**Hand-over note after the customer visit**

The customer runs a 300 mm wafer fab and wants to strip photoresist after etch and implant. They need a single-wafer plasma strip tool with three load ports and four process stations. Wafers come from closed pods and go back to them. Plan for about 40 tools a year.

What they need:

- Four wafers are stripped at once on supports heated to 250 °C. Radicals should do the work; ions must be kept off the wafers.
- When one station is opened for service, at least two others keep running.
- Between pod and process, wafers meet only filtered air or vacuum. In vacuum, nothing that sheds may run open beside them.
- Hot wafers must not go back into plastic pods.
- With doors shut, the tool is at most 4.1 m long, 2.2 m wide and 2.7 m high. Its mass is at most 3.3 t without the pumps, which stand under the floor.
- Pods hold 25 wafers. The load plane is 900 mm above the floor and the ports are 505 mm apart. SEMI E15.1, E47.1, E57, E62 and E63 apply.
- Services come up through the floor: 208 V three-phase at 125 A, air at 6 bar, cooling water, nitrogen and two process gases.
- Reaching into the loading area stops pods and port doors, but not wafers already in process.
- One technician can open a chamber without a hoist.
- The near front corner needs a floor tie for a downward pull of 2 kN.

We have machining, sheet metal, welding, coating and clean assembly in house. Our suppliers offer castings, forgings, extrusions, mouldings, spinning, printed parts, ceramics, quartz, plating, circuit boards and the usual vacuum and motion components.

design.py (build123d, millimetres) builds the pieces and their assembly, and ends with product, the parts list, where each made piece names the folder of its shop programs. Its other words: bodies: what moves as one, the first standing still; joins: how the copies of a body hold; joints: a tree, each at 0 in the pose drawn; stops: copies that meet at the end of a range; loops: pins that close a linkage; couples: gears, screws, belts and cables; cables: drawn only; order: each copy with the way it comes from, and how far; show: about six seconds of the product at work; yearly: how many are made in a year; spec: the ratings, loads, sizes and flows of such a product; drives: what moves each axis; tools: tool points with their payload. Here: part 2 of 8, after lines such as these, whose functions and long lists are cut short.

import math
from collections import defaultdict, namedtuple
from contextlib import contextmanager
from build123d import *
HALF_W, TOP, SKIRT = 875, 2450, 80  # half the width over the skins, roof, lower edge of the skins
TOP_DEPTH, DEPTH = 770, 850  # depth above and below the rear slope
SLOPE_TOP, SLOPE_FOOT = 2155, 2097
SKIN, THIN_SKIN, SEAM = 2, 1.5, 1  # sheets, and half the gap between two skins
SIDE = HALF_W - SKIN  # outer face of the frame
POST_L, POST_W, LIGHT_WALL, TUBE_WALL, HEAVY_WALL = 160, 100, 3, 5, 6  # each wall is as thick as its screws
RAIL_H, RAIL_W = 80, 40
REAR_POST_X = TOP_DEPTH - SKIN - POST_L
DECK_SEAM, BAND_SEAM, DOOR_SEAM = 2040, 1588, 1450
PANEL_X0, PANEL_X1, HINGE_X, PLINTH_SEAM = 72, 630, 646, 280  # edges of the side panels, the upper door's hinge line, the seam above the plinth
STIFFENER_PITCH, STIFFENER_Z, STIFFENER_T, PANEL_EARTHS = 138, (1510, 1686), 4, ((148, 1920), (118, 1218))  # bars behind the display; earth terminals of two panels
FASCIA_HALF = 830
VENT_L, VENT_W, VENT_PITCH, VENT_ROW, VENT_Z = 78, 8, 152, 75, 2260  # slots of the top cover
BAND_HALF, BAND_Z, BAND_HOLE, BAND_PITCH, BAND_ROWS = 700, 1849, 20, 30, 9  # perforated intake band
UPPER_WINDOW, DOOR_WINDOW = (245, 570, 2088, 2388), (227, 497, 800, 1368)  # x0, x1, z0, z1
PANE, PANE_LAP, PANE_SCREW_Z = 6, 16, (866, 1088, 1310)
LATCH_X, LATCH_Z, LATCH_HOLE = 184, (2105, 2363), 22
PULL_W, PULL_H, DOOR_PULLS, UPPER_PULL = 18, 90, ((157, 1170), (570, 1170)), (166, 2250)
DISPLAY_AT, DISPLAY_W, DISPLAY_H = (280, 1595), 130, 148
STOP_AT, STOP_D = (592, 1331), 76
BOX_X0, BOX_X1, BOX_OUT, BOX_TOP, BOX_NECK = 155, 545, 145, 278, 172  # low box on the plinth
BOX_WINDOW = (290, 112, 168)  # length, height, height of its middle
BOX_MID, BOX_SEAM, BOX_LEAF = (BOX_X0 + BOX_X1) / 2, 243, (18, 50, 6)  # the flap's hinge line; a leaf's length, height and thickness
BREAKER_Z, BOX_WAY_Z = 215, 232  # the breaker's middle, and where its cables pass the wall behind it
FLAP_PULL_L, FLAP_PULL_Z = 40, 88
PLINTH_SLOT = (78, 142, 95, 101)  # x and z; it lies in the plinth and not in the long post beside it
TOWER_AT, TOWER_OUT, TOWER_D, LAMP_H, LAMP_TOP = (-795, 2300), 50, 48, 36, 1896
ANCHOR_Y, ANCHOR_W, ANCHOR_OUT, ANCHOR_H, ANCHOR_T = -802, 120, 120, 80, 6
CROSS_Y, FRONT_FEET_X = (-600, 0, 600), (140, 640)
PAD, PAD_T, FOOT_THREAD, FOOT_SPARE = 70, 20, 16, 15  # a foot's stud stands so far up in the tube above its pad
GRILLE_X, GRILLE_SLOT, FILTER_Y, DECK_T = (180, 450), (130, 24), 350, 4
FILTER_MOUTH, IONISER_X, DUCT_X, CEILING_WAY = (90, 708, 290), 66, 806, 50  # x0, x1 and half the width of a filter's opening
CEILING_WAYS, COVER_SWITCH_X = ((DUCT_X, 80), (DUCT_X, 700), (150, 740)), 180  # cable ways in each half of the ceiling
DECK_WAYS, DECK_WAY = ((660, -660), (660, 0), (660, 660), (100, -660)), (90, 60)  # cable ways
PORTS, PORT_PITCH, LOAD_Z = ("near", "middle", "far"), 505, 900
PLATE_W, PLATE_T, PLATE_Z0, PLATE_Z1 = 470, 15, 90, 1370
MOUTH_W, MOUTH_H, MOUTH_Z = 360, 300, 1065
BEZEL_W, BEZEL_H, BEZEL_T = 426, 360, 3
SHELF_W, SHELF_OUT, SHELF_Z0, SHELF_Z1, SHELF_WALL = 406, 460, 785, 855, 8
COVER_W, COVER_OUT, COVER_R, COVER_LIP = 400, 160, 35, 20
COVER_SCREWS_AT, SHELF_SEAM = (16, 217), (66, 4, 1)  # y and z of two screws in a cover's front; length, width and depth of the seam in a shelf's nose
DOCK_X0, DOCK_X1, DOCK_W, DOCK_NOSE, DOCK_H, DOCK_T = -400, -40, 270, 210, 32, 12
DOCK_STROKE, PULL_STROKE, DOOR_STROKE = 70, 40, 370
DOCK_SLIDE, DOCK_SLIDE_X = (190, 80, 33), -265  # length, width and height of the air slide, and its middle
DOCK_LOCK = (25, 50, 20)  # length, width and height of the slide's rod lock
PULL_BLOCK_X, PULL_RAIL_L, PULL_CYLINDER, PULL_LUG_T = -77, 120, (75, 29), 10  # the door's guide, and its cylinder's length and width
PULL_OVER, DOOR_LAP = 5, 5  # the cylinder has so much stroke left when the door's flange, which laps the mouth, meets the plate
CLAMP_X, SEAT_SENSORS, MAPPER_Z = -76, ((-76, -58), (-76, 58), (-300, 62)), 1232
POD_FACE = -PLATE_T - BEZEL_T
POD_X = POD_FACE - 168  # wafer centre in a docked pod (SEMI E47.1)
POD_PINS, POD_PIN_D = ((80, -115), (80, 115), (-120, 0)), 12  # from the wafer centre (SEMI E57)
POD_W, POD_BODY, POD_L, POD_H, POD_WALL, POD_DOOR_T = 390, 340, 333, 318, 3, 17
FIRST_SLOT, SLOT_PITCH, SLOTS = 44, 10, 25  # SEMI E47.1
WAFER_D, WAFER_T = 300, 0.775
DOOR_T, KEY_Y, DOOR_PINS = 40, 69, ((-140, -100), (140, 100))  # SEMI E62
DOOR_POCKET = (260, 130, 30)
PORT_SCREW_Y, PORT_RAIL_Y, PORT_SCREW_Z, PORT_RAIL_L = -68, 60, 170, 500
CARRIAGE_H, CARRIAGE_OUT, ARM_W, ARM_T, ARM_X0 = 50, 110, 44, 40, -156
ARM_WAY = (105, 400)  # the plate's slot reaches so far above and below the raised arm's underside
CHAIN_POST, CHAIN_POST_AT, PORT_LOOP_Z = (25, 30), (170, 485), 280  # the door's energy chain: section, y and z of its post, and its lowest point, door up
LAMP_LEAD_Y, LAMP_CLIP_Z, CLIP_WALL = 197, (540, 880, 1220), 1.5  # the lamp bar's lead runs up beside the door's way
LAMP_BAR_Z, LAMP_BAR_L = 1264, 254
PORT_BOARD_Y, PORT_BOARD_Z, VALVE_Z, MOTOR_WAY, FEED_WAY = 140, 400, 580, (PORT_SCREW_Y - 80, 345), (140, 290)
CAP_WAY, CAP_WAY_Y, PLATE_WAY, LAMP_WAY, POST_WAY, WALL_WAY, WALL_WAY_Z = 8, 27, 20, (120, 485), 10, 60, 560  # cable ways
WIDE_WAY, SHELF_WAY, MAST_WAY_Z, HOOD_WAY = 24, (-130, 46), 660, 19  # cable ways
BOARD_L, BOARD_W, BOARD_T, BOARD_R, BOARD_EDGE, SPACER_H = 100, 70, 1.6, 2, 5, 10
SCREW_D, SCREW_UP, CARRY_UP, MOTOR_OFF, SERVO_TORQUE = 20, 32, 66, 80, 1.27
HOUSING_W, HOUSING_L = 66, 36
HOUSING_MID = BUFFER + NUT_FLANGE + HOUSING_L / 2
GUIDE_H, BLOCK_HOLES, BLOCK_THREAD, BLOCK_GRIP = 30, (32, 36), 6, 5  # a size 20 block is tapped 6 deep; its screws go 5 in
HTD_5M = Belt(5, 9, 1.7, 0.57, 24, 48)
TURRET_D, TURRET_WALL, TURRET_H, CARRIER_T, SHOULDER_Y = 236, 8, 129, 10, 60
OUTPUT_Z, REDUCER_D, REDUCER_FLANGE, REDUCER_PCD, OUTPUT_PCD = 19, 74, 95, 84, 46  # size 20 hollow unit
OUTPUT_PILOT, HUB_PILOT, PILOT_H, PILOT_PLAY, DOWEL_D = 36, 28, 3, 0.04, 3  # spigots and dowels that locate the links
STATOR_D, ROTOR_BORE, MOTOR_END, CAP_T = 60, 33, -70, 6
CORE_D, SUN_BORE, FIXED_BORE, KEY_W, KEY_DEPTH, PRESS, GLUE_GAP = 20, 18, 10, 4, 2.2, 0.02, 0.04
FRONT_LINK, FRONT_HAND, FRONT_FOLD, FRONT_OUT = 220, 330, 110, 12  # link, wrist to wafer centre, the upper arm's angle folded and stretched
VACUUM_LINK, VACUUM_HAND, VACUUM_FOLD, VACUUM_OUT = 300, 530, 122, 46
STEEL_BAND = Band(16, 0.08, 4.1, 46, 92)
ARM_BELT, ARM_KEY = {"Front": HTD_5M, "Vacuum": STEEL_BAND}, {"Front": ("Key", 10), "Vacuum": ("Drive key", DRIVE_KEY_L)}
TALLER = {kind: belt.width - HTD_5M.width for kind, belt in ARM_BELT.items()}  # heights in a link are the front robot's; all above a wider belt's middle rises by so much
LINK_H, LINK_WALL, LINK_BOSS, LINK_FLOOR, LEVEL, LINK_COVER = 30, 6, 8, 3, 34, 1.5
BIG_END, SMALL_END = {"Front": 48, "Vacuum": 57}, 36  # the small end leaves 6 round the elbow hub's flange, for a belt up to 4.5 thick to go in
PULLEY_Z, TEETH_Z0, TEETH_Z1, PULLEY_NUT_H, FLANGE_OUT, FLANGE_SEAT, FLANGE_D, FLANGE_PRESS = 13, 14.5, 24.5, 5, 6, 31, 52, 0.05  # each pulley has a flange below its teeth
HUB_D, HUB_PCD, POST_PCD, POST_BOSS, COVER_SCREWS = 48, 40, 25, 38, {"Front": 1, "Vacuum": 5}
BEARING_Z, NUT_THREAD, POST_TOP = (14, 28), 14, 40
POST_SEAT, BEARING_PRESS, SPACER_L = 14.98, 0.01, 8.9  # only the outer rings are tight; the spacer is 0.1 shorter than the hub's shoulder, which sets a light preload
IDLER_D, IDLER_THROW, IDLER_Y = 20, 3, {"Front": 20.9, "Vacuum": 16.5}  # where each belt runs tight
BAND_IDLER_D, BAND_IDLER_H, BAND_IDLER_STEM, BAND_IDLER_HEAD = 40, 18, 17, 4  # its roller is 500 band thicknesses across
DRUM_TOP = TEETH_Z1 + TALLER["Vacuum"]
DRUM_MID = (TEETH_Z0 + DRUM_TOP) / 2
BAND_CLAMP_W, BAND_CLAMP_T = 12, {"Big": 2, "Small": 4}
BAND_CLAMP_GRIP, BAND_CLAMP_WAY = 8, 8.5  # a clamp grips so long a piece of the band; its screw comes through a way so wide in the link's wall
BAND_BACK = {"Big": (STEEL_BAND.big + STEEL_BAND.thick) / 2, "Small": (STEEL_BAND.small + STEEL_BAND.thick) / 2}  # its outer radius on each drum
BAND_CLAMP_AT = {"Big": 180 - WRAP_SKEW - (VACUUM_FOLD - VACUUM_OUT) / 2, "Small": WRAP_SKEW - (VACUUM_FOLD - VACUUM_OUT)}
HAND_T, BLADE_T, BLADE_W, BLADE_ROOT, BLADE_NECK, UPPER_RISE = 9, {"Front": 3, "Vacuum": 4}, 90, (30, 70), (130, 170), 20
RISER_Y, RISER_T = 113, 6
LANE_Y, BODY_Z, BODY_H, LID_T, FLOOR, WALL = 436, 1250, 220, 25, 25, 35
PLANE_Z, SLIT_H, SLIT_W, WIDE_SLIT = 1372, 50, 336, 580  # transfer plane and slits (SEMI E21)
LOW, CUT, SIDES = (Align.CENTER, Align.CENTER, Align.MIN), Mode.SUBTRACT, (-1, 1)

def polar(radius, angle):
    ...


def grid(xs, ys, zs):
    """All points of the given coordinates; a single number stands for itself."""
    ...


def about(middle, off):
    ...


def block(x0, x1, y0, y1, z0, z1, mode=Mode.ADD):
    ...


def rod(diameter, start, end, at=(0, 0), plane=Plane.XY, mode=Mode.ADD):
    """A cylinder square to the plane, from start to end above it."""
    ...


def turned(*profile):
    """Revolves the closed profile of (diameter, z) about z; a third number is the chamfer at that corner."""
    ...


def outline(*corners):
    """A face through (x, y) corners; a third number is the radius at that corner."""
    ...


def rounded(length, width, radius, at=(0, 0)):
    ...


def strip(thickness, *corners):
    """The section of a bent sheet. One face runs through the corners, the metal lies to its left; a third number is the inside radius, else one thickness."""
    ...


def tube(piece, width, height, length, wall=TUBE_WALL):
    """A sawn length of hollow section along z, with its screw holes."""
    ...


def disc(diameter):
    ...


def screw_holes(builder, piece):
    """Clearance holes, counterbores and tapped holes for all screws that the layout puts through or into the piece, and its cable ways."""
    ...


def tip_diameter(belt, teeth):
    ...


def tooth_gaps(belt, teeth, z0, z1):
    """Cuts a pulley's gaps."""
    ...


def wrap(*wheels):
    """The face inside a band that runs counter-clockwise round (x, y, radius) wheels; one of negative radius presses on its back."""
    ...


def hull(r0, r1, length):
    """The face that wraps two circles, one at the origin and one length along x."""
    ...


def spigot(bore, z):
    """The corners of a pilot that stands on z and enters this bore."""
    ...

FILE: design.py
def make_motor_cap():
    with BuildPart() as cap:
        turned((CORE_D + 0.05, -CAP_T, 0.5), (REDUCER_FLANGE, -CAP_T, 0.5), (REDUCER_FLANGE, 0), (CORE_D + 0.05, 0))
        with Locations((0, -CAP_WAY_Y), (0, CAP_WAY_Y)):  # motor and encoder leads
            Hole(CAP_WAY / 2)
        screw_holes(cap, "Motor cap")
    return cap.part


KEY_Z = {kind: (PULLEY_Z + TEETH_Z1 + more - 1) / 2 for kind, more in TALLER.items()}  # the middle of a pulley's seat


def pulley_seat(kind, bore, level):
    """The corners of a shaft's end for a keyed pulley, from its shoulder: seat, relief and the nut's thread; level is the link's underside."""
    seat, thread, top = bore - PRESS, bore - 2, level + TEETH_Z1 + TALLER[kind]
    return (seat, level + PULLEY_Z), (seat, top - 1, 0.3), (thread - 1.5, top - 1), (thread - 1.5, top + 0.5), (thread, top + 0.5), (thread, top + PULLEY_NUT_H, 0.6)


def pulley_thread(bore, level=-TEETH_Z1, male=True):
    return {"male": male, "d": bore - 2, "pitch": 1, "from": [0, 0, level + TEETH_Z1 + 0.5], "to": [0, 0, level + TEETH_Z1 + PULLEY_NUT_H]}


def keyway(kind, bore, level):
    """Sinks the keyway, 2 deep, into such a seat."""
    with BuildSketch(Plane.YZ.offset(bore / 2 - 2)) as slot:
        with Locations((0, level + KEY_Z[kind])):
            SlotOverall(ARM_KEY[kind][1], KEY_W, rotation=90)
    extrude(slot.sketch, amount=3, mode=CUT)


def make_pulley_nut(bore):
    with BuildPart() as nut:
        turned((bore, 0), (bore + 7, 0), (bore + 7, PULLEY_NUT_H), (bore - 2, PULLEY_NUT_H), (bore - 2, 0.5), (bore, 0.5))
        with Locations((0, 0, PULLEY_NUT_H)):
            with PolarLocations(bore / 2 + 3.5, 4):
                Box(4, 3, 6, mode=CUT)
    return nut.part


def make_key(width=KEY_W, length=10):
    with BuildPart() as key:
        with BuildSketch(Plane.YZ):
            SlotOverall(length, width, rotation=90)
        extrude(amount=width)
    return key.part


def make_core_tube():
    """Stands still in the actuator's bore: it holds the sun pulley, or guides the turret's leads."""
    foot, top = MOTOR_END - CAP_T, OUTPUT_Z + TEETH_Z1 + PULLEY_NUT_H
    with BuildPart() as core:
        turned((11, foot - 4, 1), (40, foot - 4, 0.5), (40, foot), (CORE_D, foot), (CORE_D, OUTPUT_Z + PULLEY_Z), *pulley_seat("Front", SUN_BORE, OUTPUT_Z), (11, top, 0.5))
        keyway("Front", SUN_BORE, OUTPUT_Z)
        screw_holes(core, "Core tube")
    return core.part


# ---------------------------------------------------------------- Arms of both robots


def own(kind, piece):
    """The name of a piece that each kind of arm has in a size of its own."""
    return piece if kind == "Front" else f"{kind} {piece.lower()}"


def link(kind, name, length, r0, r1, bore, boss=0):
    """A hollow link along x, open at the top; its belt runs in the pocket, and its post stands on the floor or on a boss so high."""
    high = LINK_H + TALLER[kind]
    with BuildPart() as arm:
        extrude(hull(r0, r1, length), amount=high)
        extrude(Plane.XY.offset(LINK_BOSS) * hull(r0 - LINK_WALL, r1 - LINK_WALL, length), amount=high, mode=CUT)
        rims = arm.edges().group_by(Axis.Z)
        chamfer([*rims[0], *rims[-1]], 0.5)  # for the fitter's hands
        with BuildSketch(Plane.XY.offset(LINK_FLOOR)):
            with Locations((r0 + 26, 0)):
                add(hull(8, 8, length - r0 - r1 - 52))
        extrude(amount=high, mode=CUT)
        rod(POST_BOSS, 0, LINK_BOSS + boss, (length, 0))
        rod(bore, 0, LINK_BOSS, mode=CUT)
        rod(10.05, 0, LINK_BOSS + boss, (length, 0), mode=CUT)  # pilot of the post
        screw_holes(arm, f"{kind} {name}")
    return arm.part


def link_cover(piece, length, r0, r1):
    with BuildPart() as cover:
        extrude(hull(r0, r1, length), amount=LINK_COVER)
        with Locations((length, 0)):
            Hole(HUB_D / 2 + 1)  # a labyrinth gap round the hub
        screw_holes(cover, piece)
    return cover.part


def make_front_upper_arm():
    return link("Front", "upper arm", FRONT_LINK, BIG_END["Front"], SMALL_END, OUTPUT_PILOT)


def make_front_forearm():
    return link("Front", "forearm", FRONT_LINK, SMALL_END, BIG_END["Front"], HUB_PILOT)


def make_vacuum_upper_arm():
    return link("Vacuum", "upper arm", VACUUM_LINK, BIG_END["Vacuum"], SMALL_END, OUTPUT_PILOT)


def make_vacuum_forearm():
    return link("Vacuum", "forearm", VACUUM_LINK, SMALL_END, BIG_END["Vacuum"], HUB_PILOT, TALLER["Vacuum"])


def make_front_upper_arm_cover():
    return link_cover("Front upper arm cover", FRONT_LINK, BIG_END["Front"], SMALL_END)


def make_front_forearm_cover():
    return link_cover("Front forearm cover", FRONT_LINK, SMALL_END, BIG_END["Front"])


def make_vacuum_upper_arm_cover():
    return link_cover("Vacuum upper arm cover", VACUUM_LINK, BIG_END["Vacuum"], SMALL_END)


def make_vacuum_forearm_cover():
    return link_cover("Vacuum forearm cover", VACUUM_LINK, SMALL_END, BIG_END["Vacuum"])


def make_idler():
    """Turned about its screw by the flats of its foot, it sets the belt's tension; its roller is drawn in one with it."""
    with BuildPart() as idler:
        with BuildSketch(Plane.XY.offset(LINK_BOSS)):
            RegularPolygon(6.5, 6, major_radius=False)
        extrude(amount=TEETH_Z0 - LINK_BOSS)
        rod(IDLER_D, TEETH_Z0, TEETH_Z1)
        for z in (TEETH_Z0 - 1, TEETH_Z1):  # flanges
            rod(IDLER_D + 3, z, z + 1)
        screw_holes(idler, "Idler")
    return idler.part


def make_vacuum_idler():
    """Turned about its screw by its hexagon, it draws the band to 280 N. No flange rubs on the band's edges. Its roller is drawn in one with it."""
    low, high = about(DRUM_MID, BAND_IDLER_H / 2)
    with BuildPart() as idler:
        rod(BAND_IDLER_STEM, LINK_BOSS, low)
        rod(BAND_IDLER_D, low, high)
        with BuildSketch(Plane.XY.offset(high)):
            RegularPolygon(BAND_IDLER_STEM / 2, 6, major_radius=False)
        extrude(amount=BAND_IDLER_HEAD)
        screw_holes(idler, "Vacuum idler")
    return idler.part


def make_vacuum_belt():
    """An endless band round the big drum at the origin, with a hole for each clamp's screw. Its weld lies beside the big clamp, where it never leaves the drum."""
    wheels = (0, 0, STEEL_BAND.big / 2), (VACUUM_LINK, 0, STEEL_BAND.small / 2), (VACUUM_LINK / 2, IDLER_Y["Vacuum"], -(BAND_IDLER_D + STEEL_BAND.thick) / 2)
    inside, outside = [wrap(*[(x, y, r + off) for x, y, r in wheels]) for off in about(0, STEEL_BAND.thick / 2)]
    with BuildPart() as band:
        with BuildSketch():
            add(outside)
            add(inside, mode=CUT)
        extrude(amount=STEEL_BAND.width / 2, both=True)
        for (x, y, r), angle in zip(wheels, BAND_CLAMP_AT.values()):
            rod(STEEL_BAND.hole, *about(r, 1), plane=Plane((x, y, 0), z_dir=polar(1, angle)), mode=CUT)
    return band.part


def band_clamp(size):
    """A shoe on the +x side of a drum, hollowed to the band's back; its screw passes through the band, which times the joint."""
    back, edges = BAND_BACK[size], about(0, STEEL_BAND.width / 2)
    with BuildPart() as shoe:
        block(math.sqrt(back ** 2 - (BAND_CLAMP_GRIP / 2) ** 2), back + BAND_CLAMP_T[size], *about(0, BAND_CLAMP_W / 2), *edges)
        rod(2 * back, *edges, mode=CUT)
        screw_holes(shoe, size + " band clamp")
    return shoe.part


def make_big_band_clamp():
    return band_clamp("Big")


def make_small_band_clamp():
    return band_clamp("Small")


POST_THREAD = {kind: {"male": True, "d": NUT_THREAD, "pitch": 1, "from": [0, 0, LEVEL + more], "to": [0, 0, POST_TOP + more]} for kind, more in TALLER.items()}


def post(kind, piece, *top):
    """The pin of an elbow or wrist: pilot, flange, bearing seat and the lock nut's thread; z = 0 is the link's underside."""
    shoulder, thread, end = [z + TALLER[kind] for z in (BEARING_Z[0], LEVEL, POST_TOP)]
    with BuildPart() as pin:
        turned((0, 4), (10, 4, 0.5), (10, LINK_BOSS), (34, LINK_BOSS), (34, 12, 0.3), (17.5, 12), (17.5, shoulder), (POST_SEAT, shoulder), (POST_SEAT, thread - 2, 0.2),
               (12.5, thread - 2), (12.5, thread), (NUT_THREAD, thread), (NUT_THREAD, end, 0.4), *(top or [(0, end)]))
        if top:
            keyway(kind, FIXED_BORE, thread)
        screw_holes(pin, own(kind, piece))
    return pin.part


def elbow_post(kind):
    """It rises through the forearm's floor, and holds that link's pulley still."""
    more = TALLER[kind]
    level = LEVEL + more
    return post(kind, "Elbow post", (12.5, POST_TOP + more), (12.5, level + PULLEY_Z), *pulley_seat(kind, FIXED_BORE, level), (0, level + TEETH_Z1 + more + PULLEY_NUT_H))


def make_elbow_post():
    return elbow_post("Front")


def make_vacuum_elbow_post():
    return elbow_post("Vacuum")


def make_wrist_post():
    return post("Front", "Wrist post")


def make_preload_nut():
    with BuildPart() as nut:
        turned((15.2, 0), (17.5, 0), (17.5, 1), (22, 1), (22, 6), (NUT_THREAD, 6), (NUT_THREAD, 1), (15.2, 1))
        with Locations((0, 0, 6)):
            with PolarLocations(11, 4):
                Box(4, 3, 6, mode=CUT)
    return nut.part


def toothed_rim(teeth, foot, neck):
    """The corners of a front hub's rim; foot is its diameter below the teeth, neck that above them."""
    tip, run_out = tip_diameter(HTD_5M, teeth), [(neck, TEETH_Z1 + 3), (HUB_D, TEETH_Z1 + 3)] * (neck < HUB_D)
    return (foot, PULLEY_Z), (foot, TEETH_Z0), (tip, TEETH_Z0), (tip, TEETH_Z1), (neck, TEETH_Z1), *run_out


def hub(kind, piece, rim, teeth=0, recess=0):
    """A pulley on a pair of bearings, with the flange and the pilot that carry the next link; recess is its bore below the bearings."""
    more, seat = TALLER[kind], 24 - BEARING_PRESS
    low, high, level = BEARING_Z[0] + more + 5, BEARING_Z[1] + more, LEVEL + more
    mouth = [(seat, PULLEY_Z + more, 0.3)] + [(recess, PULLEY_Z + more), (recess, PULLEY_Z)] * bool(recess)
    with BuildPart() as wheel:
        turned(*mouth, *rim, (HUB_D, level, 0.3), *spigot(HUB_PILOT, level), (seat, level + PILOT_H, 0.3), (seat, high), (21.5, high), (21.5, low), (seat, low))
        if teeth:
            tooth_gaps(HTD_5M, teeth, TEETH_Z0, TEETH_Z1)
        screw_holes(wheel, own(kind, piece))
    return wheel.part


def make_elbow_hub():
    return hub("Front", "Elbow hub", toothed_rim(HTD_5M.small, FLANGE_SEAT + FLANGE_PRESS, FLANGE_SEAT), HTD_5M.small)


def make_vacuum_elbow_hub():
    drum = STEEL_BAND.small - STEEL_BAND.thick
    return hub("Vacuum", "Elbow hub", ((drum, PULLEY_Z, 0.3), (drum, DRUM_TOP), (HUB_D, DRUM_TOP, 0.3)), recess=25)


def make_wrist_hub():
    return hub("Front", "Wrist hub", toothed_rim(HTD_5M.big, tip_diameter(HTD_5M, HTD_5M.big) + FLANGE_OUT, HUB_D), HTD_5M.big)


def make_vacuum_wrist_hub():
    drum = STEEL_BAND.big - STEEL_BAND.thick
    return hub("Vacuum", "Wrist hub", ((drum, PULLEY_Z, 0.3), (drum, DRUM_TOP, 0.3), (HUB_D, DRUM_TOP)), recess=POST_BOSS + 8)


def keyed_pulley(teeth, bore):
    tip = tip_diameter(HTD_5M, teeth)
    with BuildPart() as wheel:
        turned((bore, PULLEY_Z, 0.3), (tip + FLANGE_OUT, PULLEY_Z), (tip + FLANGE_OUT, TEETH_Z0), (tip, TEETH_Z0), (tip, TEETH_Z1), (bore, TEETH_Z1, 0.3))
        tooth_gaps(HTD_5M, teeth, TEETH_Z0, TEETH_Z1)
        block(0, bore / 2 + KEY_DEPTH, -KEY_W / 2, KEY_W / 2, PULLEY_Z, TEETH_Z1, CUT)
    return wheel.part


def keyed_drum(piece, size, bore):
    drum = size - STEEL_BAND.thick
    with BuildPart() as wheel:
        turned((bore, PULLEY_Z, 0.3), (drum, PULLEY_Z, 0.3), (drum, DRUM_TOP, 0.3), (bore, DRUM_TOP, 0.3))
        block(0, bore / 2 + KEY_DEPTH, -KEY_W / 2, KEY_W / 2, PULLEY_Z, DRUM_TOP, CUT)
        screw_holes(wheel, piece)
    return wheel.part


def make_sun_pulley():
    return keyed_pulley(HTD_5M.big, SUN_BORE)


def make_vacuum_sun_pulley():
    return keyed_drum("Vacuum sun pulley", STEEL_BAND.big, SUN_BORE)


def make_elbow_pulley():
    return keyed_pulley(HTD_5M.small, FIXED_BORE)


def make_vacuum_elbow_pulley():
    return keyed_drum("Vacuum elbow pulley", STEEL_BAND.small, FIXED_BORE)


def hand(piece, across):
    """Screws to a wrist hub and carries a blade whose middle lies so far to the side."""
    with BuildPart() as plate:
        extrude(outline((-26, -26, 20), (BLADE_ROOT[1], min(across - 26, -26), 8), (BLADE_ROOT[1], across + 26, 8), (BLADE_ROOT[0] - 8, across + 26, 8), (-26, 26, 20)) if across
                else rounded(BLADE_ROOT[1] + 26, 52, 12, (BLADE_ROOT[1] / 2 - 13, 0)), amount=HAND_T)
        rod(HUB_PILOT, 0, HAND_T, mode=CUT)
        screw_holes(plate, piece)
    return plate.part


def make_lower_hand():
    return hand("Lower hand", SHOULDER_Y)


def make_vacuum_hand():
    return hand("Vacuum hand", 0)


def make_upper_hand_riser():
    """Reaches out beyond the lower wafer's edge, and up."""
    with BuildPart() as riser:
        extrude(rounded(52, RISER_Y + 37, 6, (0, (RISER_Y - 15) / 2)), amount=RISER_T)
        extrude(rounded(40, 20, 4, (0, RISER_Y)), amount=HAND_T + UPPER_RISE - 8)
        rod(HUB_PILOT, 0, RISER_T, mode=CUT)
        screw_holes(riser, "Upper hand riser")
    return riser.part


def make_upper_hand():
    far = -SHOULDER_Y - 26
    with BuildPart() as plate:
        extrude(outline((-20, RISER_Y + 10, 4), (-20, 40, 30), (BLADE_ROOT[0] - 8, far, 8), (BLADE_ROOT[1], far, 8), (BLADE_ROOT[1], -20, 30), (20, RISER_Y + 10, 4)), amount=8)
        screw_holes(plate, "Upper hand")
    return plate.part


def make_blade(kind, reach):
    """Lips on its tips and a shoulder behind keep the wafer from sliding."""
    tip, half = reach + WAFER_D / 2 + 6, BLADE_W / 2
    side = [(BLADE_ROOT[0], 25), (BLADE_NECK[0], 25), (BLADE_NECK[1], half), (tip, half, 4), (tip, half - 22, 4), (reach - 30, half - 22, 20)]
    plan = outline(*side, *[(c[0], -c[1], *c[2:]) for c in side[::-1]])
    with BuildPart() as blade:
        extrude(plan, amount=BLADE_T[kind])
        with BuildSketch(Plane.XY.offset(BLADE_T[kind])):
            add(plan)
            with Locations((reach, 0)):
                Circle(WAFER_D / 2 + 7, mode=Mode.INTERSECT)
                Circle(WAFER_D / 2 + 1, mode=CUT)
        extrude(amount=1.2)
        screw_holes(blade, kind + " blade")
    return blade.part


def make_wafer():
    with BuildPart() as wafer:
        rod(WAFER_D, 0, WAFER_T)
    return wafer.part


# ---------------------------------------------------------------- Load port

DOOR_LIFT_Z = PORT_SCREW_Z + DOOR_STROKE + HOUSING_MID  # middle of the carriage, door up
ARM_BASE = DOOR_LIFT_Z + CARRIAGE_H / 2 + GUIDE_H
DOOR_BACK = POD_FACE + DOOR_T


def make_port_plate():
    with BuildPart() as plate:
        with BuildSketch(Plane.YZ):
            add(rounded(PLATE_W, PLATE_Z1 - PLATE_Z0, 6, (0, (PLATE_Z0 + PLATE_Z1) / 2)))
            add(rounded(MOUTH_W, MOUTH_H, 15, (0, MOUTH_Z)), mode=CUT)
            add(panel(*about(0, ARM_W / 2 + 5), ARM_BASE - ARM_WAY[1], ARM_BASE + ARM_WAY[0], 12), mode=CUT)  # way of the door's arm and hoses
            with Locations(MOTOR_WAY, FEED_WAY, LAMP_WAY, (0, LAMP_BAR_Z)):  # cable ways
                Circle(PLATE_WAY / 2, mode=CUT)
        extrude(amount=-PLATE_T)
        screw_holes(plate, "Port plate")
    return plate.part


def make_port_bezel():
    with BuildPart() as bezel:
        with BuildSketch(Plane.YZ):
            RectangleRounded(BEZEL_W, BEZEL_H, 35)
            RectangleRounded(MOUTH_W + 4, MOUTH_H + 4, 17, mode=CUT)
        extrude(amount=-BEZEL_T)
    return bezel.part


def make_lamp_bar():
    with BuildPart() as bar:
        block(-10, 0, -LAMP_BAR_L / 2, LAMP_BAR_L / 2, -16, 16)
        with BuildSketch(Plane.YZ.offset(-10)):
            with GridLocations(30, 1, 8, 1):
                Rectangle(22, 12)
        extrude(amount=0.6, mode=CUT)
        screw_holes(bar, "Lamp bar")
    return bar.part


def make_port_shelf():
    high, half = SHELF_Z1 - SHELF_Z0, SHELF_W / 2
    with BuildPart() as shelf:
        extrude(outline((-PLATE_T, -half), (-PLATE_T, half), (-SHELF_OUT, half, 25), (-SHELF_OUT, -half, 25)), amount=high)
        with BuildSketch():  # hollow from below, with a thick root for its screws
            add(rounded(SHELF_OUT - 40 - SHELF_WALL, SHELF_W - 2 * SHELF_WALL, 26, (-(SHELF_OUT + 40 - SHELF_WALL) / 2, 0)))
        extrude(amount=high - SHELF_WALL, mode=CUT)
        with Locations(SHELF_WAY):  # hoses and leads of the dock
            Hole(WIDE_WAY / 2)
        with BuildSketch(Plane.XY.offset(high)):
            with Locations((SHELF_SEAM[0] / 2 + 3 - SHELF_OUT, 0)):
                SlotOverall(*SHELF_SEAM[:2])
        extrude(amount=-SHELF_SEAM[2], mode=CUT)
        screw_holes(shelf, "Port shelf")
    return shelf.part


def make_port_cover():
    half, root = COVER_W / 2, -PLATE_T - THIN_SKIN
    with BuildPart() as cover:
        extrude(strip(THIN_SKIN, (root, half + COVER_LIP), (root, half), (-COVER_OUT, half, COVER_R), (-COVER_OUT, -half, COVER_R), (root, -half), (root, -half - COVER_LIP)),
                amount=SHELF_Z0 - SEAM - SKIRT)
        screw_holes(cover, "Port cover")
    return cover.part


def make_slide_body(piece, size, stroke):
    """The fixed half of an air slide, whose table runs toward +x. Without air, the spring of its rod lock holds the table where it stands, with 500 N.."""
    length, width, high = size
    with BuildPart() as body:
        Box(length, width, high - 10.1, align=LOW)
        block(length / 2, length / 2 + DOCK_LOCK[0], *about(0, DOCK_LOCK[1] / 2), 0, DOCK_LOCK[2])
        Box(length, width + 24, 6, align=LOW)
        block(-length / 2 + 4, length / 2 - 4, -width / 4 - 0.05, width / 4 + 0.05, 4.95, 13.05, CUT)
        block(-length / 2 + 4, length / 2 - 4, -4.05, 4.05, 13, high, CUT)
        screw_holes(body, piece)
    return body.part


def make_slide_table(piece, size, stroke):
    length, width, high = size
    with BuildPart() as table:
        block(-length / 2, length / 2, -width / 2, width / 2, high - 10, high)
        block(-length / 2 + 4, length / 2 - 4 - stroke, -4, 4, 13, high - 10)
        block(-length / 2 + 4, length / 2 - 4 - stroke, -width / 4, width / 4, 5, 13)
        screw_holes(table, piece)
    return table.part


def make_dock_plate():
    side = [(DOCK_X1, DOCK_W / 2, 10), (POD_X - 60, DOCK_W / 2, 30), (DOCK_X0, DOCK_NOSE / 2, 12)]
    with BuildPart() as plate:
        extrude(outline(*side, *[(x, -y, r) for x, y, r in side[::-1]]), amount=-DOCK_H)
        with BuildSketch(Plane.XY.offset(-DOCK_T)):  # room for the slide
            add(rounded(DOCK_X1 - DOCK_X0 - 20, DOCK_SLIDE[1] + 70, 12, ((DOCK_X0 + DOCK_X1) / 2, 0)))
        extrude(amount=-DOCK_H, mode=CUT)
        for at in (*[(POD_X + x, y) for x, y in POD_PINS], *SEAT_SENSORS):
            rod(8, -DOCK_H, 0, at, mode=CUT)
        rod(16, -DOCK_H, 0, (CLAMP_X, 0), mode=CUT)
        screw_holes(plate, "Dock plate")
    return plate.part


def make_pod_pin():  # SEMI E57 kinematic pin
    with BuildPart() as pin:
        turned((0, -11), (8 - GLUE_GAP, -11, 0.5), (8 - GLUE_GAP, 0), (POD_PIN_D, 0), (POD_PIN_D, 8), (7, 12), (3, 13), (0, 13))
    return pin.part

def make_door_carriage():
    on_block, on_nut, step = -PLATE_T - GUIDE_H, -PLATE_T - CARRY_UP, PORT_SCREW_Y + HOUSING_W / 2 + 1
    with BuildPart() as carriage:
        extrude(outline((on_block, step), (on_block, PORT_RAIL_Y + 25), (-CARRIAGE_OUT, PORT_RAIL_Y + 25, 4), (-CARRIAGE_OUT, PORT_SCREW_Y - HOUSING_W / 2, 4),
                        (on_nut, PORT_SCREW_Y - HOUSING_W / 2), (on_nut, step)), amount=CARRIAGE_H / 2, both=True)
        rod(14, -CARRIAGE_H / 2, CARRIAGE_H / 2, (on_nut + 3, step - 3), mode=CUT)  # corner relief
        screw_holes(carriage, "Door carriage")
    return carriage.part


def make_door_arm():
    with BuildPart() as arm:
        block(ARM_X0, DOOR_BACK, -ARM_W / 2, ARM_W / 2, 0, ARM_T)
        screw_holes(arm, "Door arm")
    return arm.part


PULL_ROD_Z = ARM_T + PULL_CYLINDER[1] / 2  # above the arm's underside


def make_pull_lug():
    """Stands on the carriage's front, and reaches over the arm to the cylinder's rod."""
    inner, foot, top = ARM_W / 2 + 2, -GUIDE_H - CARRIAGE_H + 8, PULL_ROD_Z + 10
    with BuildPart() as lug:
        extrude(Plane.YZ * outline((inner, foot, 2), (inner + 14, foot, 2), (inner + 14, top, 8), (-10, top, 4), (-10, top - 20, 4), (inner, top - 20, 5)), amount=-PULL_LUG_T)
        screw_holes(lug, "Pull lug")
    return lug.part


def make_pull_cylinder():
    """Lies on the arm."""
    length, wide = PULL_CYLINDER
    bore = length - PULL_OVER - PULL_STROKE - 8
    with BuildPart() as case:
        block(8, 8 + length, -wide / 2, wide / 2, ARM_T, ARM_T + wide)
        block(8, 8 + length, -ARM_W / 2, ARM_W / 2, ARM_T, ARM_T + 4)
        rod(8.1, 0, bore, (0, PULL_ROD_Z), Plane.YZ, CUT)
        rod(16.1, bore, length, (0, PULL_ROD_Z), Plane.YZ, CUT)
        screw_holes(case, "Pull cylinder")
    return case.part


def make_pull_rod():
    length = PULL_CYLINDER[0] - PULL_OVER
    with BuildPart() as ram:
        rod(8, 0, length, (0, PULL_ROD_Z), Plane.YZ)
        rod(16, length - 8, length, (0, PULL_ROD_Z), Plane.YZ)
        screw_holes(ram, "Pull rod")
    return ram.part


def make_mapper():
    """Looks over the door's top edge into the pod, and counts the wafers as the door goes down."""
    with BuildPart() as case:
        block(0, 22, -32, 32, -42, 12)
        fillet(case.edges().filter_by(Axis.X), 4)
        block(0, 1, -22, 22, -4, 4, CUT)
        screw_holes(case, "Mapper")
    return case.part


def make_door_post():
    with BuildPart() as bar:
        block(0, ARM_T, -30, 30, 0, MOUTH_Z - 85 - ARM_BASE)
        screw_holes(bar, "Door post")
    return bar.part


def make_chain_post():
    """Stands on the plate, and holds the fixed end of the door's energy chain level with the carriage's front."""
    with BuildPart() as bar:
        Box(*CHAIN_POST, CARRIAGE_OUT - PLATE_T, align=LOW)
        screw_holes(bar, "Chain post")
    return bar.part


def make_cable_clip(d):
    """Sticks on z = 0, and holds a cable that runs along x."""
    with BuildPart() as clip:
        extrude(rounded(d + 12, d + 10, 2), amount=CLIP_WALL)
        rod(d + 2 * CLIP_WALL, -4, 4, (0, CLIP_WALL + d / 2 + 0.1), Plane.YZ)
        rod(d, -4, 4, (0, CLIP_WALL + d / 2 + 0.1), Plane.YZ, CUT)
    return clip.part


def make_port_door():
    """The cylinder presses its flange onto the plate's back with 90 N, which sets its face flush and square."""
    length, high, deep = DOOR_POCKET
    with BuildPart() as door:
        extrude(Plane.YZ * rounded(MOUTH_W - 2, MOUTH_H - 2, 14), amount=-POD_FACE)
        extrude(Plane.YZ.offset(-POD_FACE) * rounded(MOUTH_W + 2 * DOOR_LAP, MOUTH_H + 2 * DOOR_LAP, 20), amount=DOOR_BACK)
        extrude(Plane.YZ.offset(DOOR_T - deep) * rounded(length, high, 12), amount=deep, mode=CUT)
        for side in SIDES:
            rod(16, 0, DOOR_T, (side * KEY_Y, 0), Plane.YZ, CUT)
        for at in DOOR_PINS:
            rod(8, 0, DOOR_T, at, Plane.YZ, CUT)
        screw_holes(door, "Port door")
    return door.part


def make_door_cover():
    with BuildPart() as cover:
        extrude(Plane.YZ * rounded(DOOR_POCKET[0] + 30, DOOR_POCKET[1] + 30, 10), amount=LINK_COVER)
        rod(24, 0, LINK_COVER, plane=Plane.YZ, mode=CUT)
        screw_holes(cover, "Door cover")
    return cover.part


def make_key_actuator():
    with BuildPart() as case:
        Box(44, 44, 24, align=LOW)
        rod(8.1, 0, 22, mode=CUT)
        rod(26.1, 4.95, 19.05, mode=CUT)
        screw_holes(case, "Key actuator")
    return case.part


def make_key_spindle():
    with BuildPart() as spindle:
        turned((0, -7), (8, -7, 0.4), (8, 5), (26, 5), (26, 19), (8, 19), (8, 21), (0, 21))
        block(3, 4, -4, 4, -7, -1, CUT)
    return spindle.part


def make_latch_key():  # SEMI E62 key
    with BuildPart() as key:
        turned((0, -24), (14, -24, 0.5), (14, -20), (5, -20), (5, -10), (14, -10), (14, -0.5, 0.5), (8.1, -0.5), (8.1, -7.5), (0, -7.5))
        for side in SIDES:
            block(-8, 8, *about(side * 5.6, 3), -24, -20, CUT)
        screw_holes(key, "Latch key")
        rod(3, 3, 7, (0, -4), Plane.YZ, CUT)  # the set screw's hole breaks into the bore
    return key.part


def make_port_board():
    with BuildPart() as board:
        extrude(rounded(BOARD_L, BOARD_W, BOARD_R), amount=BOARD_T)
        with GridLocations(BOARD_L - 2 * BOARD_EDGE, BOARD_W - 2 * BOARD_EDGE, 2, 2):
            Hole(1.6)
    return board.part


def make_stop_board():
    return make_port_board()


def pod_plan(inset):
    half, back = POD_BODY / 2 - inset, inset - POD_L
    return outline((-35, -half), (-35, half), (-POD_L + 95, half, 60), (back, half - 75, 30), (back, 75 - half, 30), (-POD_L + 95, -half, 60))


def make_pod_shell():
    """Its open face lies on x = 0, its foot on the load plane."""
    mid, centre = MOUTH_Z - LOAD_Z, POD_X - POD_FACE
    with BuildPart() as pod:
        extrude(Plane.XY.offset(mid - MOUTH_H / 2) * pod_plan(0), amount=MOUTH_H)
        extrude(Plane.YZ * rounded(POD_W, 2 * mid - 2, 30, (0, mid)), amount=-38)  # door frame
        block(-POD_L + 25, -30, -125, 125, 0, mid - MOUTH_H / 2)  # foot plate
        block(centre - 40, centre + 40, -40, 40, mid + MOUTH_H / 2, POD_H + 10)  # neck of the hoist flange
        for side in SIDES:  # handles
            for x in (-215, -125):
                block(x - 10, x + 10, *about(side * (POD_BODY / 2 + 10), 12), 50, 280)
            block(-215, -125, *about(side * (POD_BODY / 2 + 18), 4), 250, 280)
        extrude(Plane.XY.offset(mid - MOUTH_H / 2 + POD_WALL) * pod_plan(POD_WALL), amount=MOUTH_H - 2 * POD_WALL, mode=CUT)
        extrude(Plane.YZ * rounded(POD_BODY - 2 * POD_WALL, MOUTH_H - 2 * POD_WALL, 2, (0, mid)), amount=-40, mode=CUT)
        extrude(Plane.YZ * rounded(MOUTH_W - 2, MOUTH_H - 2, 14, (0, mid)), amount=-POD_DOOR_T, mode=CUT)
        with BuildSketch(Plane.YZ.offset(centre - 45)):  # ledges of the slots
            with Locations((0, FIRST_SLOT - 1 + SLOT_PITCH * (SLOTS - 1) / 2)):
                with GridLocations(POD_BODY - 2 * POD_WALL - 26, SLOT_PITCH, 2, SLOTS):
                    Rectangle(28, 2)
        extrude(amount=90)
        for x, y in POD_PINS:
            rod(POD_PIN_D + 0.4, 0, 14, (centre + x, y), mode=CUT)
        block(*about(CLAMP_X - POD_FACE, 7.5), -3, 3, 0, 8, CUT)  # the clamp's key goes in here, and turns above the slot's lips
        rod(16, 7.95, 13, (CLAMP_X - POD_FACE, 0), mode=CUT)
    return pod.part


def make_pod_flange():
    with BuildPart() as flange:
        Box(142, 142, 10, align=LOW)
        chamfer(flange.edges().filter_by(Axis.Z), 14)
        with PolarLocations(71, 4):
            Box(12, 12, 20, rotation=(0, 0, 45), mode=CUT)
        rod(34, 4, 10, mode=CUT)
    return flange.part


def make_pod_door():
    with BuildPart() as door:
        extrude(Plane.YZ * rounded(MOUTH_W - 2, MOUTH_H - 2, 14), amount=-POD_DOOR_T)
        for side in SIDES:
            block(-10, 0, *about(side * KEY_Y, 3), -7.5, 7.5, CUT)
            rod(16, -15, -9.5, (side * KEY_Y, 0), Plane.YZ, CUT)
        for at in DOOR_PINS:
            rod(8, -15, 0, at, Plane.YZ, CUT)
    return door.part


# ---------------------------------------------------------------- Front module: frame

FRONT_GAP, REAR_GAP = SIDE - POST_L, SIDE - POST_W  # half the room between the posts
RAIL_Z = (SKIRT, BAND_SEAM - RAIL_W, DECK_SEAM - RAIL_W, TOP - SKIN - RAIL_H)  # undersides of the front and rear rails
HEADER_Z, CEILING_Z = PLATE_Z1 - RAIL_W, RAIL_Z[1] + RAIL_H
SIDE_RAIL_Z = (SKIRT, DOOR_SEAM - RAIL_W / 2, DECK_SEAM - RAIL_W / 2, TOP - SKIN - RAIL_W)
REAR_RAIL_X, POST_H = TOP_DEPTH - SKIN - RAIL_W, TOP - SKIN - SKIRT


def make_near_front_post():
    return tube("Near front post", POST_W, POST_L, POST_H, HEAVY_WALL)


def make_far_front_post():
    return tube("Far front post", POST_W, POST_L, POST_H, HEAVY_WALL)


def make_near_rear_post():
    return tube("Near rear post", POST_L, POST_W, POST_H)


def make_far_rear_post():
    return tube("Far rear post", POST_L, POST_W, POST_H)


def make_front_rail():
    return tube("Front rail", RAIL_W, RAIL_H, 2 * FRONT_GAP)


def make_rear_rail():
    return tube("Rear rail", RAIL_W, RAIL_H, 2 * REAR_GAP)


def make_side_rail():
    return tube("Side rail", RAIL_W, RAIL_W, REAR_POST_X - POST_W)


def make_port_strut():
    return tube("Port strut", RAIL_W, RAIL_H, HEADER_Z - SKIRT - RAIL_H, HEAVY_WALL)


def make_cross_tube():
    return tube("Cross tube", RAIL_H, RAIL_W, REAR_RAIL_X - RAIL_W, HEAVY_WALL)


PAD_THREAD = {"male": False, "d": FOOT_THREAD, "pitch": 2, "from": [0, 0, 0], "to": [0, 0, -PAD_T]}


def make_foot_pad():
    with BuildPart() as pad:
        block(-PAD / 2, PAD / 2, 5 - PAD / 2, PAD / 2 - 5, -PAD_T, 0)
        Hole(FOOT_THREAD / 2)
    return pad.part


def make_foot(height):
    with BuildPart() as foot:
        turned((0, 0), (80, 0), (80, 6), (34, 14), (24, 14), (24, 22), (FOOT_THREAD, 22), (FOOT_THREAD, height + FOOT_SPARE, 1), (0, height + FOOT_SPARE))
    return foot.part


def foot_thread(height):
    return {"male": True, "d": FOOT_THREAD, "pitch": 2, "from": [0, 0, 22], "to": [0, 0, height + FOOT_SPARE]}


def make_floor_grille():
    """Closes the wafer space from below."""
    with BuildPart() as grille:
        with BuildSketch():
            add(panel(0, REAR_RAIL_X - 1, -SIDE, SIDE, 4))
            with Locations(*grid(GRILLE_X, about(0, CROSS_Y[2] / 2), 0)):
                with GridLocations(1, 50, 1, 10):
                    SlotOverall(*GRILLE_SLOT, mode=CUT)
            with Locations(*grid(FRONT_FEET_X, CROSS_Y[::2], 0)):
                RectangleRounded(PAD + 8, PAD - 2, 3, mode=CUT)
        extrude(amount=-SKIN)
        screw_holes(grille, "Floor grille")
    return grille.part


def make_ceiling():
    """One half, which is turned over for the other: it shuts the intake's air off from the wafers, all round the filter.."""
    gap, (x0, x1, half) = 0.5, FILTER_MOUTH
    edge, front, rear, back = SIDE - gap, FRONT_GAP - gap, REAR_GAP - gap, DEPTH - SKIN - gap
    with BuildPart() as sheet:
        with BuildSketch():
            add(outline((gap, 0), (back, 0), (back, edge), (REAR_POST_X + POST_L + gap, edge), (REAR_POST_X + POST_L + gap, rear, 4), (REAR_POST_X - gap, rear, 4), (REAR_POST_X - gap, edge),
                        (POST_W + gap, edge), (POST_W + gap, front, 4), (gap, front)))
            add(panel(x0, x1, *about(FILTER_Y, half), 10), mode=CUT)
            with Locations(*CEILING_WAYS):
                Circle(CEILING_WAY / 2, mode=CUT)
        extrude(amount=SKIN / 2, both=True)
        screw_holes(sheet, "Ceiling")
    return sheet.part


def make_cover_switch():
    """Its face looks toward +y."""
    with BuildPart() as switch:
        extrude(rounded(36, 26, 2), amount=14)
        screw_holes(switch, "Cover switch")
    return switch.part


def make_control_deck():
    with BuildPart() as deck:
        with BuildSketch():
            add(rounded(TOP_DEPTH - 8, 2 * FRONT_GAP - 10, 4, (TOP_DEPTH / 2 - 1, 0)))
            with Locations(*DECK_WAYS):
                SlotOverall(*DECK_WAY, mode=CUT)
        extrude(amount=DECK_T)
        screw_holes(deck, "Control deck")
    return deck.part


def make_deck_bush():
    with BuildPart() as bush:
        for grow, depth in ((0, -DECK_T), (4, 1.5)):
            with BuildSketch():
                SlotOverall(DECK_WAY[0] + grow, DECK_WAY[1] + grow)
                SlotOverall(DECK_WAY[0] - 2, DECK_WAY[1] - 2, mode=CUT)
            extrude(amount=depth)
    return bush.part


def make_fan_filter():
    with BuildPart() as unit:
        block(RAIL_W + 3, REAR_RAIL_X - 3, -310, 310, 0, 100)
        block(4, TOP_DEPTH - 6, -310, 310, 0, 3)
        rod(400, 100, 170, (TOP_DEPTH / 2, 0))
        rod(300, 140, 170, (TOP_DEPTH / 2, 0), mode=CUT)
        screw_holes(unit, "Fan filter")
    return unit.part


# ---------------------------------------------------------------- Front module: skins


def panel(x0, x1, z0, z1, radius=2):
    return rounded(x1 - x0, z1 - z0, radius, ((x0 + x1) / 2, (z0 + z1) / 2))


def side_sheet(piece, face, *openings):
    """A flat skin for the tool's side: its outer face lies on y = 0, in the tool's x and z."""
    with BuildPart() as skin:
        extrude(Plane.XZ * face, amount=-SKIN)
        for opening in openings:
            extrude(Plane.XZ * opening, amount=-SKIN, mode=CUT)
        screw_holes(skin, piece)
    return skin.part


def pull_slot(at):
    return rounded(PULL_W, PULL_H, 3, at)


def round_hole(diameter, at):
    return Pos(*at) * disc(diameter)


def make_top_cover():
    with BuildPart() as cover:
        extrude(Plane.XY.offset(DECK_SEAM + SEAM) * strip(SKIN, (29, HALF_W), (-SKIN, HALF_W), (-SKIN, -HALF_W), (29, -HALF_W)), amount=TOP - DECK_SEAM - SEAM)
        with BuildSketch(Plane.YZ):
            with Locations((0, VENT_Z)):
                with GridLocations(VENT_PITCH, VENT_ROW, 11, 5):
                    SlotOverall(VENT_L, VENT_W)
        extrude(amount=-SKIN, mode=CUT)
        rod(10, -SKIN, 0, TOWER_AT, Plane.YZ, CUT)  # the tower's lead
        screw_holes(cover, "Top cover")
    return cover.part


def band_holes():
    """Staggered rows across the intake band."""
    row_pitch, count = BAND_PITCH * math.sin(math.radians(60)), 2 * BAND_HALF // BAND_PITCH + 1
    return [((k - (count - 1 - row % 2) / 2) * BAND_PITCH, BAND_Z + (row - (BAND_ROWS - 1) / 2) * row_pitch) for row in range(BAND_ROWS) for k in range(count - row % 2)]


def make_intake_panel():
    blank = panel(-FASCIA_HALF, FASCIA_HALF, BAND_SEAM + SEAM, DECK_SEAM - SEAM)
    with BuildPart() as skin:
        extrude(Plane.YZ * Face(blank.outer_wire(), [Pos(*at) * Wire.make_circle(BAND_HOLE / 2) for at in band_holes()]), amount=-SKIN)
        screw_holes(skin, "Intake panel")
    return skin.part


def make_fascia():
    with BuildPart() as skin:
        extrude(Plane.YZ * panel(-FASCIA_HALF, FASCIA_HALF, PLATE_Z1 + 2 * SEAM, BAND_SEAM - SEAM), amount=-SKIN)
        screw_holes(skin, "Fascia")
    return skin.part


def make_roof():
    with BuildPart() as roof:
        extrude(panel(0.5, TOP_DEPTH - SKIN - 0.5, -SIDE + 0.5, SIDE - 0.5), amount=-SKIN)
        screw_holes(roof, "Roof")
    return roof.part


def make_rear_wall():
    """Half of the back: it bulges out below the slope to meet a load lock, and turns in again at the floor."""
    with BuildPart() as wall:
        extrude(Plane.XZ * strip(SKIN, (TOP_DEPTH - SKIN - RAIL_W, SKIRT - SKIN), (DEPTH, SKIRT - SKIN), (DEPTH, SLOPE_FOOT), (TOP_DEPTH, SLOPE_TOP), (TOP_DEPTH, TOP)), amount=LANE_Y - 0.5, both=True)
        extrude(Plane.YZ.offset(DEPTH) * rounded(SLIT_W + 4, SLIT_H + 4, 12, (0, PLANE_Z)), amount=-SKIN, mode=CUT)
        rod(WALL_WAY, DEPTH - SKIN, DEPTH, (0, WALL_WAY_Z), Plane.YZ, CUT)  # cable way to the mainframe
        screw_holes(wall, "Rear wall")
    return wall.part


def make_rear_strip():
    return side_sheet("Rear strip", panel(PANEL_X1 + 2 * SEAM, DEPTH, SKIRT, DECK_SEAM - SEAM))


def make_top_strip():
    x, z = HINGE_X + SEAM, DECK_SEAM + SEAM
    return side_sheet("Top strip", outline((x, z), (DEPTH, z), (DEPTH, SLOPE_FOOT), (TOP_DEPTH, SLOPE_TOP), (TOP_DEPTH, TOP), (x, TOP)))


def make_far_panel():
    return side_sheet("Far panel", panel(PANEL_X0, PANEL_X1, SKIRT, TOP))


def make_display_panel():
    return side_sheet("Display panel", panel(PANEL_X0, PANEL_X1, DOOR_SEAM + SEAM, DECK_SEAM - SEAM), round_hole(20, DISPLAY_AT))


def make_panel_stiffener():
    with BuildPart() as bar:
        extrude(Plane.XZ * rounded(2 * STIFFENER_PITCH + 20, 16, 3), amount=-STIFFENER_T)
        screw_holes(bar, "Panel stiffener")
    return bar.part


def make_service_panel():
    return side_sheet("Service panel", panel(PANEL_X0, PANEL_X1, PLINTH_SEAM + SEAM, DOOR_SEAM - SEAM), panel(*DOOR_WINDOW, 30), *map(pull_slot, DOOR_PULLS), round_hole(10, (STOP_AT[0] - 4, STOP_AT[1])))


def make_plinth():
    return side_sheet("Plinth", panel(PANEL_X0, PANEL_X1, SKIRT, PLINTH_SEAM - SEAM), round_hole(WALL_WAY, (BOX_MID, BREAKER_Z)), panel(*PLINTH_SLOT))


def make_upper_door():
    return side_sheet("Upper door", panel(PANEL_X0, HINGE_X - SEAM, DECK_SEAM + SEAM, TOP), panel(*UPPER_WINDOW, 18), pull_slot(UPPER_PULL),
                      *[round_hole(LATCH_HOLE + 0.4, (LATCH_X, z)) for z in LATCH_Z])


def pane(piece, x0, x1, z0, z1):
    with BuildPart() as glass:
        extrude(Plane.XZ * panel(x0 - PANE_LAP, x1 + PANE_LAP, z0 - PANE_LAP, z1 + PANE_LAP, 10), amount=-PANE)
        screw_holes(glass, piece)
    return glass.part


def make_upper_window():
    return pane("Upper window", *UPPER_WINDOW)


def make_service_window():
    return pane("Service window", *DOOR_WINDOW)


def make_pull_cup():
    with BuildPart() as cup:
        extrude(Plane.XZ * rounded(PULL_W + 12, PULL_H + 12, 4), amount=-16)
        extrude(Plane.XZ * pull_slot((0, 0)), amount=-14, mode=CUT)
    return cup.part


def make_hinge_leaf(piece, length, high, thick):
    """The fixed leaf with its pin; the pin's axis is z, the leaf lies toward +x."""
    knuckle = 1.75 * thick
    with BuildPart() as leaf:
        extrude(Plane.XZ * panel(1, length, -high / 2, high / 2, 6), amount=-thick)
        rod(knuckle, -high / 2, high / 2)
        rod(knuckle + 0.4, -12.1, 12.1, mode=CUT)
        block(0, thick + 1, -thick, thick + 1, -12.1, 12.1, CUT)
        rod(thick - 2, -13, 13)
        screw_holes(leaf, piece)
    return leaf.part


def make_hinge_flap(piece, length, high, thick):
    knuckle = 1.75 * thick
    with BuildPart() as flap:
        extrude(Plane.XZ * panel(-length, -1, -high / 2, high / 2, 6), amount=-thick)
        rod(knuckle + 2.4, -high, high, mode=CUT)
        rod(knuckle, -12, 12)
        block(-thick - 2, -thick / 2, 0, thick, -12, 12)
        rod(thick - 1.9, -13, 13, mode=CUT)
        screw_holes(flap, piece)
    return flap.part


LATCH_THREAD = {"male": True, "d": LATCH_HOLE, "pitch": 1.5, "from": [0, 0, 0], "to": [0, 0, -36]}


def make_latch_barrel():
    with BuildPart() as barrel:
        turned((10.1, -36), (LATCH_HOLE, -36, 1), (LATCH_HOLE, 0), (40, 0), (40, 4, 1), (10.1, 4))
        with BuildSketch(Plane.XY.offset(-20)):  # the lug's quarter turn
            add(outline((-2, -2), (8.5, -2), (8.5, 3), (3, 8.5), (-2, 8.5)))
            Circle(9, mode=Mode.INTERSECT)
        extrude(amount=6.1, mode=CUT)
    return barrel.part


def make_latch_knob():
    with BuildPart() as knob:
        rod(10, -42, 4.1)
        rod(26, 4.1, 10)
        block(-20, 20, -4, 4, 10, 24)
        block(0, 7.5, -2, 2, -19.95, -13.95)
        screw_holes(knob, "Latch knob")
    return knob.part


def make_latch_cam():
    with BuildPart() as cam:
        extrude(hull(10, 9, 51), amount=-4)
        screw_holes(cam, "Latch cam")
    return cam.part


def make_latch_nut():
    with BuildPart() as nut:
        with BuildSketch():
            RegularPolygon(13.5, 6, major_radius=False)
            Circle(LATCH_HOLE / 2, mode=CUT)
        extrude(amount=-4)
    return nut.part


def make_display():
    with BuildPart() as case:
        extrude(Plane.XZ * rounded(DISPLAY_W, DISPLAY_H, 5), amount=12)
        extrude(Plane.XZ.offset(10) * rounded(64, 40, 2, (0, 18)), amount=2, mode=CUT)
        with BuildSketch(Plane.XZ.offset(12)):
            with Locations((0, -42)):
                with GridLocations(34, 22, 3, 2):
                    SlotOverall(24, 12)
        extrude(amount=1.5)
        screw_holes(case, "Display")
    return case.part


def make_display_glass():
    with BuildPart() as glass:
        extrude(Plane.XZ.offset(10) * rounded(64, 40, 2, (0, 18)), amount=1.5)
    return glass.part


def make_stop_guard():
    with BuildPart() as guard:
        extrude(rounded(STOP_D, STOP_D, 14), amount=36)
        rod(STOP_D - 12, 20, 36, mode=CUT)
        screw_holes(guard, "Stop guard")
    return guard.part


def make_stop_button():
    with BuildPart() as button:
        turned((0, 20), (22, 20), (22, 32), (42, 32), (42, 44, 4), (0, 46))
    return button.part


def make_tower():
    """Hangs from its bracket, whose back lies on x = 0."""
    drop = LAMP_TOP - TOWER_AT[1]
    with BuildPart() as tower:
        block(-TOWER_OUT - 12, 0, -24, 24, -36, 36)
        fillet(tower.edges().filter_by(Axis.X), 6)
        rod(22, drop, -36, (-TOWER_OUT, 0))
        rod(TOWER_D, drop, drop + 120, (-TOWER_OUT, 0))
        screw_holes(tower, "Tower")
    return tower.part


def make_lamp():
    with BuildPart() as lamp:
        turned((0, 0), (TOWER_D, 0, 1), (TOWER_D, LAMP_H, 1), (0, LAMP_H))
    return lamp.part


# The low box shields the controls' breaker; y = 0 is the plinth's face.
BOX_OPENING = (BOX_MID - BOX_WINDOW[0] / 2, BOX_MID + BOX_WINDOW[0] / 2, *about(BOX_WINDOW[2], BOX_WINDOW[1] / 2))


def make_box_hood():
    with BuildPart() as hood:
        extrude(Plane.YZ.offset(BOX_X0 + SKIN) * strip(SKIN, (0, BOX_TOP - 26), (0, BOX_TOP), (-BOX_OUT, BOX_TOP - 12), (-BOX_OUT, BOX_SEAM + SEAM)), amount=BOX_X1 - BOX_X0 - 2 * SKIN)
        screw_holes(hood, "Box hood")
    return hood.part


def make_box_cheek():
    """Its front edge is set back for the flap, which shuts on it."""
    with BuildPart() as cheek:
        extrude(Plane.YZ * outline((0, BOX_NECK), (0, BOX_TOP), (-BOX_OUT, BOX_TOP - 12, 4), (-BOX_OUT, BOX_SEAM + SEAM), (SKIN - BOX_OUT, BOX_SEAM + SEAM), (SKIN - BOX_OUT, SKIRT),
                                   (-BOX_OUT + 45, SKIRT), (-BOX_OUT + 70, BOX_NECK, 70)), amount=SKIN)
    return cheek.part


def make_box_tab():
    return side_sheet("Box tab", panel(-12, 12, BOX_NECK, BOX_TOP))


def make_box_flap():
    return side_sheet("Box flap", panel(BOX_X0, BOX_X1, SKIRT, BOX_SEAM - SEAM), panel(*BOX_OPENING, 34))


def make_flap_pull():
    with BuildPart() as pull:
        extrude(rounded(FLAP_PULL_L, 10, 3), amount=12)
        screw_holes(pull, "Flap pull")
    return pull.part


def make_box_window():
    return pane("Box window", *BOX_OPENING)


def make_anchor():
    with BuildPart() as anchor:
        extrude(Plane.XZ * strip(ANCHOR_T, (-ANCHOR_OUT, 0), (0, 0), (0, ANCHOR_H)), amount=ANCHOR_W / 2 - ANCHOR_T, both=True)
        with Locations(*grid((20 - ANCHOR_OUT, -45), (-38, 0, 38), 0)):  # for tie rods to the floor
            Hole(5.5)
        screw_holes(anchor, "Anchor")
    return anchor.part


def make_anchor_gusset():
    with BuildPart() as gusset:
        extrude(Plane.XZ * outline((-ANCHOR_OUT, 0), (0, 0), (0, ANCHOR_H), (-10, ANCHOR_H), (-ANCHOR_OUT, 8)), amount=ANCHOR_T / 2, both=True)
    return gusset.part
